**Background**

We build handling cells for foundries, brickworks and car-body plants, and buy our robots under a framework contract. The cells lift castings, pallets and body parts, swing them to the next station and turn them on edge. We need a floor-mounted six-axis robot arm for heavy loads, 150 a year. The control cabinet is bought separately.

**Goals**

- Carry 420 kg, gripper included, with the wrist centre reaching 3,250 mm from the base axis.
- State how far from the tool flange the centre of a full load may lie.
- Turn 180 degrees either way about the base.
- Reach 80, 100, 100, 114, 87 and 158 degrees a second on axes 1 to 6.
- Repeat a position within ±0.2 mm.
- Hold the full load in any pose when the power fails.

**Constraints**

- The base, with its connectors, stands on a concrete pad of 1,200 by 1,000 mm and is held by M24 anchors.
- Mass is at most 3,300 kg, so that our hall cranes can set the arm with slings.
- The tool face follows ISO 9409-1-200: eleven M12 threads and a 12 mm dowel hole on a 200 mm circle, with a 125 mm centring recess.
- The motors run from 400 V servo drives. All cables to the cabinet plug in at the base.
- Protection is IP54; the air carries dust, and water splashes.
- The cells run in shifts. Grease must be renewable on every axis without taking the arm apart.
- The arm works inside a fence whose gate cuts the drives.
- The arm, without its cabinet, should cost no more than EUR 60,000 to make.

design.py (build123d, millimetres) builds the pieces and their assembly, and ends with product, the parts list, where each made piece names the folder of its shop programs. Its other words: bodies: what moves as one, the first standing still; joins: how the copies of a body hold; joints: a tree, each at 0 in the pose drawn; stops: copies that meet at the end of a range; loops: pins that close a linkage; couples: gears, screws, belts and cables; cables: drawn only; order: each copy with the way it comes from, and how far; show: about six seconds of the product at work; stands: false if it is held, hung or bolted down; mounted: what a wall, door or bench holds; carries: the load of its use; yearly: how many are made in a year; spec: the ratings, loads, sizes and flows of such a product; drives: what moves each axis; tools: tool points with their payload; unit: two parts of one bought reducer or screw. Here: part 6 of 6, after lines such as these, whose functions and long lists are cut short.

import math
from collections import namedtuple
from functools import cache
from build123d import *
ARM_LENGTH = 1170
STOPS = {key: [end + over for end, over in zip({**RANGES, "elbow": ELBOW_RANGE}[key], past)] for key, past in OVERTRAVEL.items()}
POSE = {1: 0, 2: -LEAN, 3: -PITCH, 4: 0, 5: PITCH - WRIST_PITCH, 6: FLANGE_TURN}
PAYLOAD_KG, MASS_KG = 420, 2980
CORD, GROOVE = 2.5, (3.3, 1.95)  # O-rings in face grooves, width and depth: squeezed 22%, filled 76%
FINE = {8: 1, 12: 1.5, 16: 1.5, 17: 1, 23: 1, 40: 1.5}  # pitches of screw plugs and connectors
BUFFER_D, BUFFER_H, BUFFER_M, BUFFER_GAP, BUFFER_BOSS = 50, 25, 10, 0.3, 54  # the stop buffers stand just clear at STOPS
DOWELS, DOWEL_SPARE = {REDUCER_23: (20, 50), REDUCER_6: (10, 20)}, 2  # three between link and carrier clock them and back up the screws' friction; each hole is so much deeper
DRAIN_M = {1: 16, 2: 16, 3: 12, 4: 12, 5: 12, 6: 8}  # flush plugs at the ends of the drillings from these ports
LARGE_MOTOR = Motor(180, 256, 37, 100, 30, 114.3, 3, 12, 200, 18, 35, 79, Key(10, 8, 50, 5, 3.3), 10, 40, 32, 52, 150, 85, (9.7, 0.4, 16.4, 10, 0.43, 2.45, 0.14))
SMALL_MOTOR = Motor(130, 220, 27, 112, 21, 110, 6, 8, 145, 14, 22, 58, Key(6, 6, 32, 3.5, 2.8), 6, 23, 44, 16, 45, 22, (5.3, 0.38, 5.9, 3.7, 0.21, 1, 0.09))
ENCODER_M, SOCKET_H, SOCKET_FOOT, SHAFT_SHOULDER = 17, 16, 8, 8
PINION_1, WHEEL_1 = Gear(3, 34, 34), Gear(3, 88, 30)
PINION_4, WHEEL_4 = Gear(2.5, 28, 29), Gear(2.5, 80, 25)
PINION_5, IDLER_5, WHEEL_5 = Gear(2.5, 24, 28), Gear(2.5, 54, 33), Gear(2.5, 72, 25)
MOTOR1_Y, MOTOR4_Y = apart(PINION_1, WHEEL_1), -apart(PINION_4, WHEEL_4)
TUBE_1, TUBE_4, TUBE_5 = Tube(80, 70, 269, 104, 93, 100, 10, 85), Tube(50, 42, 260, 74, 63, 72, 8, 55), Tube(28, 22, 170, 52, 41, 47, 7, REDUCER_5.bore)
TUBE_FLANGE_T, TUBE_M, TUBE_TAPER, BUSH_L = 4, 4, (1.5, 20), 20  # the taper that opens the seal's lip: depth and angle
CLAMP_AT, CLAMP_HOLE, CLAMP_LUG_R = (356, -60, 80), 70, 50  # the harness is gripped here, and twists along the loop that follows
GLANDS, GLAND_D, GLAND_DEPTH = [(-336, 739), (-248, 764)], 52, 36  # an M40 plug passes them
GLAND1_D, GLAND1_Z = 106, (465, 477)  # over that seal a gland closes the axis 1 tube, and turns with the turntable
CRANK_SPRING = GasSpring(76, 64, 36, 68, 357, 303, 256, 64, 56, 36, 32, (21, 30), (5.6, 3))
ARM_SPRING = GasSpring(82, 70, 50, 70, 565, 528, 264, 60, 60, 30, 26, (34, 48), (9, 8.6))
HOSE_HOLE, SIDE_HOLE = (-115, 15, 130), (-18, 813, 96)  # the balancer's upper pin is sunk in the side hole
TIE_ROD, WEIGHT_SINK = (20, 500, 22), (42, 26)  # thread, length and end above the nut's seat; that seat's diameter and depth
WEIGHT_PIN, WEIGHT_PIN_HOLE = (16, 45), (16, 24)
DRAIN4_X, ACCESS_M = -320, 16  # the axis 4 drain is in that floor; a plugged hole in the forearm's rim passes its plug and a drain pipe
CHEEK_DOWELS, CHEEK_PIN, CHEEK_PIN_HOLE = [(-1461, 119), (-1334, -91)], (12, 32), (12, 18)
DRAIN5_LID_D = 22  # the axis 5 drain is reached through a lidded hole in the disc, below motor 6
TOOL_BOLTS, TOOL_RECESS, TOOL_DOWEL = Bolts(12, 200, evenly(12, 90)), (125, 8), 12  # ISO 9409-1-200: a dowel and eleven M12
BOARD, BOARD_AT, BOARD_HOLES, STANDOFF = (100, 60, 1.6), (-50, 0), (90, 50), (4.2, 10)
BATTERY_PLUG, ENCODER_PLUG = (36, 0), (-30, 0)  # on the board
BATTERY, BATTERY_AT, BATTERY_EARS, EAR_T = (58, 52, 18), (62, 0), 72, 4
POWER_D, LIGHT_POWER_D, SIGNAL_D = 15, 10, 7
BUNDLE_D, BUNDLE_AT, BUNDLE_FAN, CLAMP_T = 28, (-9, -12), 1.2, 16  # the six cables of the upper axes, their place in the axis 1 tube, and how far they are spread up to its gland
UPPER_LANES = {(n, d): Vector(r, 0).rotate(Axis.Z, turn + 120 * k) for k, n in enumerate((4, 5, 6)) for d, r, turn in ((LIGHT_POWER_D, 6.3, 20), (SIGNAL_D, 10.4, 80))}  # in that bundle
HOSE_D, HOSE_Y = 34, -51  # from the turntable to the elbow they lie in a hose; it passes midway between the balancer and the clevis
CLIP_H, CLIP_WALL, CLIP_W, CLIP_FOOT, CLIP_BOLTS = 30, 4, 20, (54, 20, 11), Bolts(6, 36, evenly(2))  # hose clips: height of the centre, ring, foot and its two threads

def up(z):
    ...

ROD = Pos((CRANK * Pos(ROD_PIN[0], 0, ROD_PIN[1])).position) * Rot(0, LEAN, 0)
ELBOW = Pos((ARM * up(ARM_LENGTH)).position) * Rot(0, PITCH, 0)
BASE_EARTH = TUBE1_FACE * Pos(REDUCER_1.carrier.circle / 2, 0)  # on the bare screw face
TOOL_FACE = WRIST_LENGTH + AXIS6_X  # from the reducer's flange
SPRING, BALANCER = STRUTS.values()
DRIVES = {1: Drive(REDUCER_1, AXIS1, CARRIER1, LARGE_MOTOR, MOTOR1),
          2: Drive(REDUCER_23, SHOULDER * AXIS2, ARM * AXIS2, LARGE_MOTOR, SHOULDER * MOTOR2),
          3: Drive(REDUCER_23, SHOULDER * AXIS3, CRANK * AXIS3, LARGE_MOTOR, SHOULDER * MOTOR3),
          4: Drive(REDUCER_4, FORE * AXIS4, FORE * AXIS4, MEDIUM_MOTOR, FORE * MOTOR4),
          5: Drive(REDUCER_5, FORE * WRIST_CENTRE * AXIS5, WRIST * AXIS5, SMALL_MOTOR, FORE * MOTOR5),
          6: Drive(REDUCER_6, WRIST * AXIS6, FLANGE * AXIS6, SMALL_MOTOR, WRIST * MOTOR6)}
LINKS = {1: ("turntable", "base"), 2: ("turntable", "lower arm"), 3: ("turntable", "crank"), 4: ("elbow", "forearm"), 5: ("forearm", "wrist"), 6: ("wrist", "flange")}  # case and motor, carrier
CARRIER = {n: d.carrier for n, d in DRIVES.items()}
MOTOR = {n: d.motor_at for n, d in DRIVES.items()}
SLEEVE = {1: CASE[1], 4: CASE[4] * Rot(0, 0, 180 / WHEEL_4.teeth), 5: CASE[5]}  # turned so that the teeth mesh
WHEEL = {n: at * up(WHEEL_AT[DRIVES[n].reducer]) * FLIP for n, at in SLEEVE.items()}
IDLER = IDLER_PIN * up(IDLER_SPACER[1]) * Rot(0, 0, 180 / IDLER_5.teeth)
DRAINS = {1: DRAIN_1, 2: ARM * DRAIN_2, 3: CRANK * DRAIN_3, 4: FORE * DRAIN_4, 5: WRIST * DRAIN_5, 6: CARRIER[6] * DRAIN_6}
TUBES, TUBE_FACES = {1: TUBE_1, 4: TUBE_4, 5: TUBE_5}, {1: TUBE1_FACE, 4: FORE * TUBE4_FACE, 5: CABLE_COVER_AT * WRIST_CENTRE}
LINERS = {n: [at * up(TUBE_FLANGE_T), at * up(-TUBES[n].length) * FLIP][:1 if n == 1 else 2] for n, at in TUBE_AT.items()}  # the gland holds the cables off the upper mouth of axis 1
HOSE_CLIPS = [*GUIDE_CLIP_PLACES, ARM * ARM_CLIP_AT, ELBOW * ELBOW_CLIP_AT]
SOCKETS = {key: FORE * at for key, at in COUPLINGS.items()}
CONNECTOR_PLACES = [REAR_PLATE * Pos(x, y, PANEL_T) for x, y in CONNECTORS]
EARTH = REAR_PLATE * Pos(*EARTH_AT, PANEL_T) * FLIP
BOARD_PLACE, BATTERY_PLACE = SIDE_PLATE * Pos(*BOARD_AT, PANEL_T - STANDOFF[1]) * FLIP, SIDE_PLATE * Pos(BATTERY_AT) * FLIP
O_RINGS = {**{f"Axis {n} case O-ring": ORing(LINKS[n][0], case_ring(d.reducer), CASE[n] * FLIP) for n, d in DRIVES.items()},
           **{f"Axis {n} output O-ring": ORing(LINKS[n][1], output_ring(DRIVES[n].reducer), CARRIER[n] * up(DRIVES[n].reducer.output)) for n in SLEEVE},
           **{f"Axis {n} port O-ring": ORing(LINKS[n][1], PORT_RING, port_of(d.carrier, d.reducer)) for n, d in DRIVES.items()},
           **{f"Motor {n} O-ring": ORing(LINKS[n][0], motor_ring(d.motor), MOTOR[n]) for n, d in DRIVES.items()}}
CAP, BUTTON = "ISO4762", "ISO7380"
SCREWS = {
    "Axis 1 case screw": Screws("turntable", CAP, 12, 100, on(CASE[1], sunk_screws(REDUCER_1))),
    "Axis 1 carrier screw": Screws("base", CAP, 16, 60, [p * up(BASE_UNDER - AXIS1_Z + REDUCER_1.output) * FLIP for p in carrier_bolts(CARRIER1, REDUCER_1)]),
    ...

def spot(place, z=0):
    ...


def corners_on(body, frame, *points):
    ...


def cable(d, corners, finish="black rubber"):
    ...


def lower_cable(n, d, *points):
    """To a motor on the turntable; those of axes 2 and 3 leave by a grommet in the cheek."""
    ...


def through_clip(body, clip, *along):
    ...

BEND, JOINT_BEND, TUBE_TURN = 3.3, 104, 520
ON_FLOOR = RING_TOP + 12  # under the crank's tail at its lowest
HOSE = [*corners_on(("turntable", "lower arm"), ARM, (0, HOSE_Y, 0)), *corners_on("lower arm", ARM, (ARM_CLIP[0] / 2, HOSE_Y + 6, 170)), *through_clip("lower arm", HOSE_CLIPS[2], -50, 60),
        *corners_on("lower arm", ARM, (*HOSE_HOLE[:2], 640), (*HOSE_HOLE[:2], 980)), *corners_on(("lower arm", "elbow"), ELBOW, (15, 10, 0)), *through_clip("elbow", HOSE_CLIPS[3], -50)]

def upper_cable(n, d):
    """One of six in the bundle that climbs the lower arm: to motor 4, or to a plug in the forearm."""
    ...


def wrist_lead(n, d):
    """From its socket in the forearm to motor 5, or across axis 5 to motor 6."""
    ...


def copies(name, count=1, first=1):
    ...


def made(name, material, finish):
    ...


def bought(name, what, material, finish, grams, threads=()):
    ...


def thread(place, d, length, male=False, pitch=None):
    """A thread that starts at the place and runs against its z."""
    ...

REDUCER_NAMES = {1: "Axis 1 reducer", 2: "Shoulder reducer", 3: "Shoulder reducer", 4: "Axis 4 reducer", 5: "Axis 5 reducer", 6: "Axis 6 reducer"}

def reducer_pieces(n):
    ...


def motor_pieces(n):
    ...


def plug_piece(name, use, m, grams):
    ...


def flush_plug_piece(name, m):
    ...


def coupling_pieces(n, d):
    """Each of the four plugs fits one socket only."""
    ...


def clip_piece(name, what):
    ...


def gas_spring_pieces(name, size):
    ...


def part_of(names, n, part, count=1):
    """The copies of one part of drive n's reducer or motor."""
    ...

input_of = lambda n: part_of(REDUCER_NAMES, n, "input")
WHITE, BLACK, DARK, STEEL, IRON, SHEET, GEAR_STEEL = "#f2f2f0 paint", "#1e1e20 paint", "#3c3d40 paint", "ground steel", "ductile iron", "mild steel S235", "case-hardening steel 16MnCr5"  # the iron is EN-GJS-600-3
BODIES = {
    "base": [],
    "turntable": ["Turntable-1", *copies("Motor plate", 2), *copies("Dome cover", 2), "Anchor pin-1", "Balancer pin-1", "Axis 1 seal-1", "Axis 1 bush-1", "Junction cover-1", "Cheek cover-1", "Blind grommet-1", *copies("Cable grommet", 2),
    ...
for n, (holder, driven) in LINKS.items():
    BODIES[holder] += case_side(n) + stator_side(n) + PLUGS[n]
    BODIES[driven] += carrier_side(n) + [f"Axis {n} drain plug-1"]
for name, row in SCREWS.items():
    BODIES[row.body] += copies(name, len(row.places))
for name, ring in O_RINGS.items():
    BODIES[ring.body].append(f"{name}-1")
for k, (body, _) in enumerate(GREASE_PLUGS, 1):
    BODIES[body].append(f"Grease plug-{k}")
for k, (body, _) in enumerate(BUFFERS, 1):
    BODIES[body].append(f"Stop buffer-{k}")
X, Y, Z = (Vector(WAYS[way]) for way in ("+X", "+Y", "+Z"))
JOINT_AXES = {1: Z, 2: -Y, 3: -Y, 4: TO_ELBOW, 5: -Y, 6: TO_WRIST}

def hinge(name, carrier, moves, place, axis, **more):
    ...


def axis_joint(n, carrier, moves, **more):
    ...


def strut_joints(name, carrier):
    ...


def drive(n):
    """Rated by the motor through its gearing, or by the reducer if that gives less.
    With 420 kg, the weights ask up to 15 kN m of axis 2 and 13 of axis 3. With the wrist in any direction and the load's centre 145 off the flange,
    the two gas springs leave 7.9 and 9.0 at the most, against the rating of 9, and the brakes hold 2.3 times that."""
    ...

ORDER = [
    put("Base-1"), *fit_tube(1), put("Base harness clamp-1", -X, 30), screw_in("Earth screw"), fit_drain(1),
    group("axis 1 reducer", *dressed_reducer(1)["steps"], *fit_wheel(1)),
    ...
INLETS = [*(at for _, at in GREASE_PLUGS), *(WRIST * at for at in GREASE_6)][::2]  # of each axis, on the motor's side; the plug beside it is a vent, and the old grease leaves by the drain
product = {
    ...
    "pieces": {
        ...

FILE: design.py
        **made("Elbow axle", "alloy steel 42CrMo4", WHITE), **made("Rod axle", "alloy steel 42CrMo4", WHITE), **made("Tool flange", "steel C45", "blackened steel"),
        **{k: v for name in ("Clevis pin", "Anchor pin", "Balancer pin", "Idler pin") for k, v in made(name, "alloy steel 42CrMo4", "blackened steel").items()},
        **{k: v for name in ("Axis 1 tube", "Axis 4 tube", "Axis 5 tube", "Idler spacer", "Large end washer", "Small end washer") for k, v in made(name, "steel C45", "blackened steel").items()},
        **{k: v for name in ("Idler", *(f"Axis {n} {gear}" for n in SLEEVE for gear in ("pinion", "wheel"))) for k, v in made(name, GEAR_STEEL, STEEL).items()},
        **{k: v for name in ("Pad cover", "Junction cover", "Cheek cover", "Gear cover", "Connector plate", "Battery cover", "Floor cover") for k, v in made(name, SHEET, WHITE).items()},
        **made("Zero pointer", SHEET, "#77787b paint"), **made("Hose guide", SHEET, BLACK), **made("Dome cover", "steel DC01", WHITE), **made("Cable cover", "PA12", WHITE), **made("Wrist disc", "PA12", DARK), **made("Coupling holder", "PA12", "white plastic"),
        **{k: v for name in ("Rear", "Side", "Floor", "Gear", *(f"Axis {n}" for n in TUBES)) for k, v in made(f"{name} gasket", "rubber NBR", "black rubber").items()},
        **{k: v for name in ("Elbow shim", "Rod shim", "Grease disc") for k, v in made(name, "steel DC01", "steel").items()}, **made("Battery board", "FR4", "green"),
        **{k: v for name, ring in O_RINGS.items() for k, v in bought(name, f"O-ring {ring.bore} x {CORD}, NBR 70", "rubber NBR", "black rubber", 0.02 * ring.bore).items()},
        **{k: v for name, bearing, grams in (("Elbow", 30216, 27), ("Rod", 33210, 13)) for k, v in bought(f"{name} sealing ring", f"Nilos ring {bearing} AV", "steel", "zinc steel", grams).items()},
        **{k: v for n in DRIVES for k, v in {**reducer_pieces(n), **motor_pieces(n)}.items()},
        **{k: v for name, what, cup, cone in (("Elbow", "30216, 80 x 140 x 28.25", 528, 1072), ("Rod", "33210, 50 x 90 x 32", 280, 570)) for part, grams in (("cup", cup), ("cone", cone))
           for k, v in bought(f"{name} bearing {part}", f"taper roller bearing {what}, greased for life", "bearing steel 100Cr6", STEEL, grams).items()},
        **{k: v for part, grams in (("outer", 1300), ("inner", 1100)) for k, v in bought(f"Support bearing {part} ring", "full-complement cylindrical roller bearing NCF2928V C3, 140 x 190 x 30, solid-oil filled, 390 kN static", "bearing steel 100Cr6", STEEL, grams).items()},
        "Idler bearing outer ring": {"bought": "BEARING 6204"}, "Idler bearing inner ring": {"bought": "BEARING 6204"},
        **{k: v for n, t in ((1, TUBE_1), (4, TUBE_4), (5, TUBE_5)) for k, v in bought(f"Axis {n} seal", f"rotary shaft seal {t.d} x {t.seal_d} x {t.seal_t}, type A, nbr", "rubber NBR", "black rubber", t.d / 2).items()},
        **{k: v for n, t in TUBES.items() for k, v in bought(f"Axis {n} bush", f"wrapped plain bush ISO3547 {t.d} x {t.bush_d} x {BUSH_L}, PTFE lined", "steel", "zinc steel", 1.1 * t.d).items()},
        **{k: v for n, t in TUBES.items() for k, v in bought(f"Axis {n} liner", f"split cable bush with flared mouth for a {t.bore} mm bore", "TPU", "black plastic", t.bore / 5).items()},
        **gas_spring_pieces("Gas spring", CRANK_SPRING), **gas_spring_pieces("Balancer", ARM_SPRING),
        **bought("Large key", "parallel key DIN6885 A 10x8x50", "steel C45", STEEL, 30), **bought("Small key", "parallel key DIN6885 A 6x6x32", "steel C45", STEEL, 9),
        **plug_piece("Large power plug", "power and brake, 75 A,", LARGE_MOTOR.power_m, 300), **plug_piece("Small power plug", "power and brake, 30 A,", SMALL_MOTOR.power_m, 110),
        **plug_piece("Angled power plug", "angled power and brake, 30 A,", SMALL_MOTOR.power_m, 140), **plug_piece("Encoder plug", "encoder", ENCODER_M, 50), **plug_piece("Angled encoder plug", "angled encoder", ENCODER_M, 65),
        **{k: v for n, d in SOCKETS for k, v in coupling_pieces(n, d).items()},
        **clip_piece("Hose clip", f"hinged clip with strain relief for a {HOSE_D} mm corrugated hose"), **clip_piece("Forearm cable clip", f"hinged strain-relief clip with rubber insert for a {BUNDLE_D} mm bundle"),
        **bought("Axis 1 gland", f"split multi-cable gland for a {GLAND1_D} mm bore, a sealing seat for each of twelve cables, IP65", "rubber NBR", "black rubber", 115),
        **bought("Eye shim", "pack of shim rings DIN988 25 x 35, 2 to 5 thick to suit the fork", "steel", "steel", 13),
        **bought("Base connector", "heavy-duty connector, size 24 B bulkhead housing with gasket and keyed inserts, 690 V 80 A", "aluminium", "#c9cacc paint", 420),
        "Earth stud": {"bought": "STUD M6x16"}, "Earth nut": {"bought": "ISO4032 M6"}, "Standoff": {"bought": f"STANDOFF M3x{STANDOFF[1]}"},
        **bought("Backup battery", "encoder backup battery 3.6 V 7.2 Ah, three primary cells ER14505 with fuse, lead and plug", "plastic", "blue plastic", 75),
        **bought("Cable grommet", f"split cable grommet for a {GLAND_D} mm hole, for cables of 15 and 7 mm", "rubber EPDM", "#55565a rubber", 68),
        **{k: v for name, hole, grams in (("Base", CLAMP_HOLE, 52), ("Arm", HOSE_HOLE[2], 240))
           for k, v in bought(f"{name} harness clamp", f"split cable grommet with strain relief for a {hole} mm hole", "rubber EPDM", "black rubber", grams).items()},
        **bought("Holder washer", "large washer ISO7093 M6, 18 x 1.6", "steel", "zinc steel", 2.8),
        **bought("Blind grommet", "blind rubber grommet for a 56 mm hole, 3 mm panel", "rubber EPDM", "black rubber", 24),
        **bought("Drain lid", f"blind rubber grommet for a {DRAIN5_LID_D} mm hole, 3 mm panel", "rubber EPDM", "black rubber", 5),
        **bought("Stop buffer", f"polyurethane stop buffer {BUFFER_D} x {BUFFER_H}, M{BUFFER_M} stud", "polyurethane", "#d8d8d6 plastic", 90, [thread(up(0), BUFFER_M, 12, True)]),
        **bought("Hub cap", "plastic screw cap, head 25 x 10, M8, hexagon socket 6", "PA6", "black plastic", 6, [thread(up(0), 8, 12, True)]),
        **bought("Grease plug", "screw plug DIN908 M12x1.5, steel, hexagon socket 6, with captive seal", "steel", "zinc steel", 13, [thread(up(-2.25), 12, 9.75, True, FINE[12])]),
        **flush_plug_piece("Flush grease plug", 12), **flush_plug_piece("Drain access plug", ACCESS_M), **{k: v for n, m in DRAIN_M.items() for k, v in flush_plug_piece(f"Axis {n} drain plug", m).items()},
        **{k: v for name, (d, length) in zip(("Shoulder", "Flange"), DOWELS.values()) for k, v in bought(f"{name} dowel", f"dowel pin ISO8734 {d} m6 x {length}, hardened", "steel", STEEL, d * d * length / 162).items()},
        "Counterweight tie rod": {"bought": f"ROD M{TIE_ROD[0]}x{TIE_ROD[1]}"}, "Counterweight nut": {"bought": f"ISO4032 M{TIE_ROD[0]}"}, "Counterweight dowel": {"bought": "ISO2338 {}x{}".format(*WEIGHT_PIN)}, "Cheek dowel": {"bought": "ISO2338 {}x{}".format(*CHEEK_PIN)},
        **{k: v for name, d, length in (("Counterweight", *WEIGHT_PIN), ("Cheek", *CHEEK_PIN)) for k, v in bought(f"{name} diamond pin", f"diamond dowel pin {d} r6 x {length}, hardened and ground", "steel", STEEL, d * d * length / 200).items()},
        **{name: {"bought": f"{row.standard} M{row.m}x{row.length}", "finish": WHITE if row.standard == BUTTON and "pin" not in name or "blanking" in name else "blackened steel"} for name, row in SCREWS.items()},
    },
    "bodies": BODIES,
    "joins": [[a, b, "press"] for a, b in [
        ("Base harness clamp-1", "Base-1"), ("Axis 1 gland-1", "Turntable-1"), ("Arm harness clamp-1", "Lower arm-1"), ("Axis 1 seal-1", "Turntable-1"), ("Axis 4 seal-1", "Elbow housing-1"), ("Axis 5 seal-1", "Wrist body-1"),
        ("Axis 1 bush-1", "Turntable-1"), ("Axis 4 bush-1", "Elbow housing-1"), ("Axis 5 bush-1", "Axis 5 reducer carrier-1"), *((c, f"Axis {n} tube-1") for n in TUBES for c in copies(f"Axis {n} liner", len(LINERS[n]))),
        *zip(copies("Rod axle", 4), ["Crank-1"] * 2 + ["Elbow housing-1"] * 2), *zip(copies("Shoulder dowel", 6), ["Shoulder reducer carrier-1"] * 3 + ["Shoulder reducer carrier-2"] * 3),
        ("Support bearing outer ring-1", "Lower arm-1"), ("Support bearing inner ring-1", "Crank-1"), ("Earth stud-1", "Connector plate-1"),
        *zip(copies("Elbow bearing cone", 2), copies("Elbow axle", 2)), *zip(copies("Rod bearing cone", 4), copies("Rod axle", 4)),
        *((c, holder) for name, count, holder in (("Elbow bearing cup", 2, "Elbow housing-1"), ("Rod bearing cup", 4, "Rod-1"), ("Idler bearing outer ring", 2, "Idler-1"), ("Idler bearing inner ring", 2, "Idler pin-1"),
                                                  ("Counterweight dowel", 2, "Crank-1"), ("Counterweight diamond pin", 2, "Crank-1"), ("Cheek dowel", 1, "Forearm-1"), ("Cheek diamond pin", 1, "Forearm-1"),
                                                  ("Flange dowel", 3, "Tool flange-1"), ("Standoff", 4, "Battery cover-1"), ("Cable grommet", 2, "Turntable-1")) for c in copies(name, count))]]
    + [["Blind grommet-1", "Junction cover-1", "snap"], ["Drain lid-1", "Wrist disc-1", "snap"]],
    "joints": [
        axis_joint(1, "base", "turntable"),
        # Axes 2 and 3 have their whole ranges only when they move together: the controller keeps their difference within ELBOW_RANGE,
        # so the parallelogram never lies flat or crosses. Each range is listed as if it were free
        axis_joint(2, "turntable", "lower arm", after={"axis 3": 32}),
        axis_joint(3, "turntable", "crank", after={"axis 2": 56}),
        hinge("elbow pivot", "lower arm", "elbow", ELBOW, -Y, range=STOPS["elbow"]),
        hinge("rod pivot", "crank", "rod", ROD, -Y, range=[-end for end in STOPS["elbow"][::-1]]),
        axis_joint(4, "elbow", "forearm"), axis_joint(5, "forearm", "wrist"), axis_joint(6, "wrist", "flange"),
        *(hinge(f"rotor {n}", LINKS[n][0], f"rotor {n}", MOTOR[n], JOINT_AXES[n]) for n in DRIVES),
        *(hinge(f"centre gear {n}", LINKS[n][0], f"centre gear {n}", WHEEL[n], JOINT_AXES[n]) for n in SLEEVE),
        hinge("idler", "forearm", "idler", IDLER, JOINT_AXES[5]),
        *strut_joints("spring", "crank"), *strut_joints("balancer", "turntable"),
    ],
    "stops": [{"joint": joint, "at": end, "between": [f"Stop buffer-{k}", other]} for k, (joint, end, other) in enumerate([
        *(("axis 2", end - POSE[2], "Lower arm-1") for end in STOPS[2][::-1]), ("axis 3", STOPS[3][0] - POSE[3], "Crank-1"), *(("elbow pivot", end, "Rod-1") for end in STOPS["elbow"])], 1)],
    "loops": [{"between": [body, other], "at": list(spot(at, length)), "axis": list(Y)}
              for body, other, at, length in (("rod", "elbow", ROD, ARM_LENGTH), ("spring rod", "turntable", *SPRING[1:]), ("balancer rod", "lower arm", *BALANCER[1:]))],
    "couples": [
        *({"follows": f"centre gear {n}" if n in SLEEVE else f"rotor {n}", "drive": f"axis {n}", "ratio": d.reducer.ratio * (-1 if n == 1 else 1),
           "between": [*input_of(n), part_of(REDUCER_NAMES, n, "crankshaft", 3)[0]], "unit": True} for n, d in DRIVES.items()),
        {"follows": "rotor 1", "drive": "centre gear 1", "ratio": -WHEEL_1.teeth / PINION_1.teeth, "between": ["Axis 1 pinion-1", "Axis 1 wheel-1"]},
        {"follows": "rotor 4", "drive": "centre gear 4", "ratio": -WHEEL_4.teeth / PINION_4.teeth, "between": ["Axis 4 pinion-1", "Axis 4 wheel-1"]},
        {"follows": "idler", "drive": "centre gear 5", "ratio": -WHEEL_5.teeth / IDLER_5.teeth, "between": ["Idler-1", "Axis 5 wheel-1"]},
        {"follows": "rotor 5", "drive": "idler", "ratio": -IDLER_5.teeth / PINION_5.teeth, "between": ["Axis 5 pinion-1", "Idler-1"]},
    ],
    "drives": [drive(n) for n in DRIVES],
    "tools": [{"on": "Tool flange-1", "at": list(spot(CARRIER[6], TOOL_FACE)), "payload_kg": PAYLOAD_KG}],
    # The cabinet, with the drives, brake relays and the two-channel stop circuit that cuts them, stands apart. Its rails, by the two base connectors:
    #   motor phases, 400 V from six servo drives: axes 1 to 3, 33 A rated and 75 A peak on 6 mm2; axes 4 to 6, up to 13 A and 30 A on 1.5 mm2; each drive has its own breaker
    #   earth: a core in each power cable to the motor's frame, and a wire from the power connector to the plate's stud and on to the screw in the base
    #   brakes, 24 V from the cabinet's supply, 1.3 A each: a pair in each motor's power cable, switched by that axis's brake relay
    #   encoders, 5 V and 0.15 A each from the drives: supply, data pair and the winding's thermistor in each motor's signal cable
    #   backup, 3.6 V and 0.3 mA from the battery: through the board's six diodes and resistors to the signal connector, and on in the signal cables
    "cables": [
        lower_cable(1, POWER_D, (200, 45, ON_FLOOR), (200, MOTOR1_Y, ON_FLOOR)), lower_cable(1, SIGNAL_D, (226, -4, ON_FLOOR - 4), (226, MOTOR1_Y + 30, ON_FLOOR - 4), (226, MOTOR1_Y + 30, 740)),
        lower_cable(2, POWER_D, (30, -280, TUBE_TURN)), lower_cable(2, SIGNAL_D, (5, -110, TUBE_TURN + 10), (30, -280, TUBE_TURN + 32)),
        lower_cable(3, POWER_D, (140, 68, ON_FLOOR + 8), (136, 314, TUBE_TURN + 10)), lower_cable(3, SIGNAL_D, (108, 84, ON_FLOOR + 8), (116, 314, TUBE_TURN + 34)),
        *(upper_cable(n, d) for n, d in UPPER_LANES), *(wrist_lead(n, d) for n, d in SOCKETS),
        cable(HOSE_D, through_clip("turntable", HOSE_CLIPS[0], CLIP_W / 2) + HOSE + through_clip("elbow", HOSE_CLIPS[3], CLIP_W / 2)),  # the corrugated hose round the six upper cables
        cable(6, corners_on("base", BOARD_PLACE, (*ENCODER_PLUG, 9), (*ENCODER_PLUG, 200)) + [("base", Vector(330, 50, 86)), ("base", spot(CONNECTOR_PLACES[1], -90) + Y * 50), ("base", spot(CONNECTOR_PLACES[1], -14) + Y * 50)]),
        *(cable(2, corners_on("base", BATTERY_PLACE, (0, y, BATTERY[2]), (0, y, BATTERY[2] + 20)) + corners_on("base", BOARD_PLACE * Pos(0, y), (*BATTERY_PLUG, 31), (*BATTERY_PLUG, 9)), finish)
          for y, finish in ((-1.25, "red rubber"), (1.25, "black rubber"))),
        cable(5, corners_on("base", EARTH, (0, 0, 16), (0, 0, 60)) + corners_on("base", CONNECTOR_PLACES[0], (50, 0, -60), (50, 0, -14)), "green rubber"),
        cable(5, corners_on("base", EARTH, (0, 0, 16), (0, 0, 260)) + corners_on("base", BASE_EARTH, (0, 0, 60), (0, 0, 6)), "green rubber"),
    ],
    "order": ORDER,
    "show": [
        {"move": {"axis 1": -70, "axis 2": 55, "axis 3": 50, "axis 4": 0, "axis 5": 43, "axis 6": -170}, "seconds": 1.6},
        {"move": {"axis 2": 75, "axis 3": 66, "axis 5": 27}, "seconds": 0.7},
        {"move": {"axis 2": 35, "axis 3": 28, "axis 5": 65}, "seconds": 0.8},
        {"move": {"axis 1": 115, "axis 4": 90, "axis 5": -20, "axis 6": 200}, "seconds": 2.4},
        {"move": {"axis 2": 62, "axis 3": 42, "axis 5": -50}, "seconds": 0.7},
        {"move": {f"axis {n}": 0 for n in DRIVES}, "seconds": 1.6},
    ],
    "carries": [{"on": ["Tool flange-1"], "newtons": round(9.81 * PAYLOAD_KG)}],
    "stands": False,
    "mounted": ["Base-1"],  # by eight M24 anchors, inside a fenced cell whose gate cuts the drives: the arm has no guards of its own
    "spec": {"grams": 1000 * MASS_KG, "volts": 400, "ip": 54, "mates": [["Tool flange-1", f"PCD {TOOL_BOLTS.circle}"]],
             "flows": [{"of": "grease", "bar": 0.3, "in": list(spot(inlet, -14)), "out": list(spot(outlet, -14)), "bore": 4} for inlet, outlet in zip(INLETS, DRAINS.values())]},
}
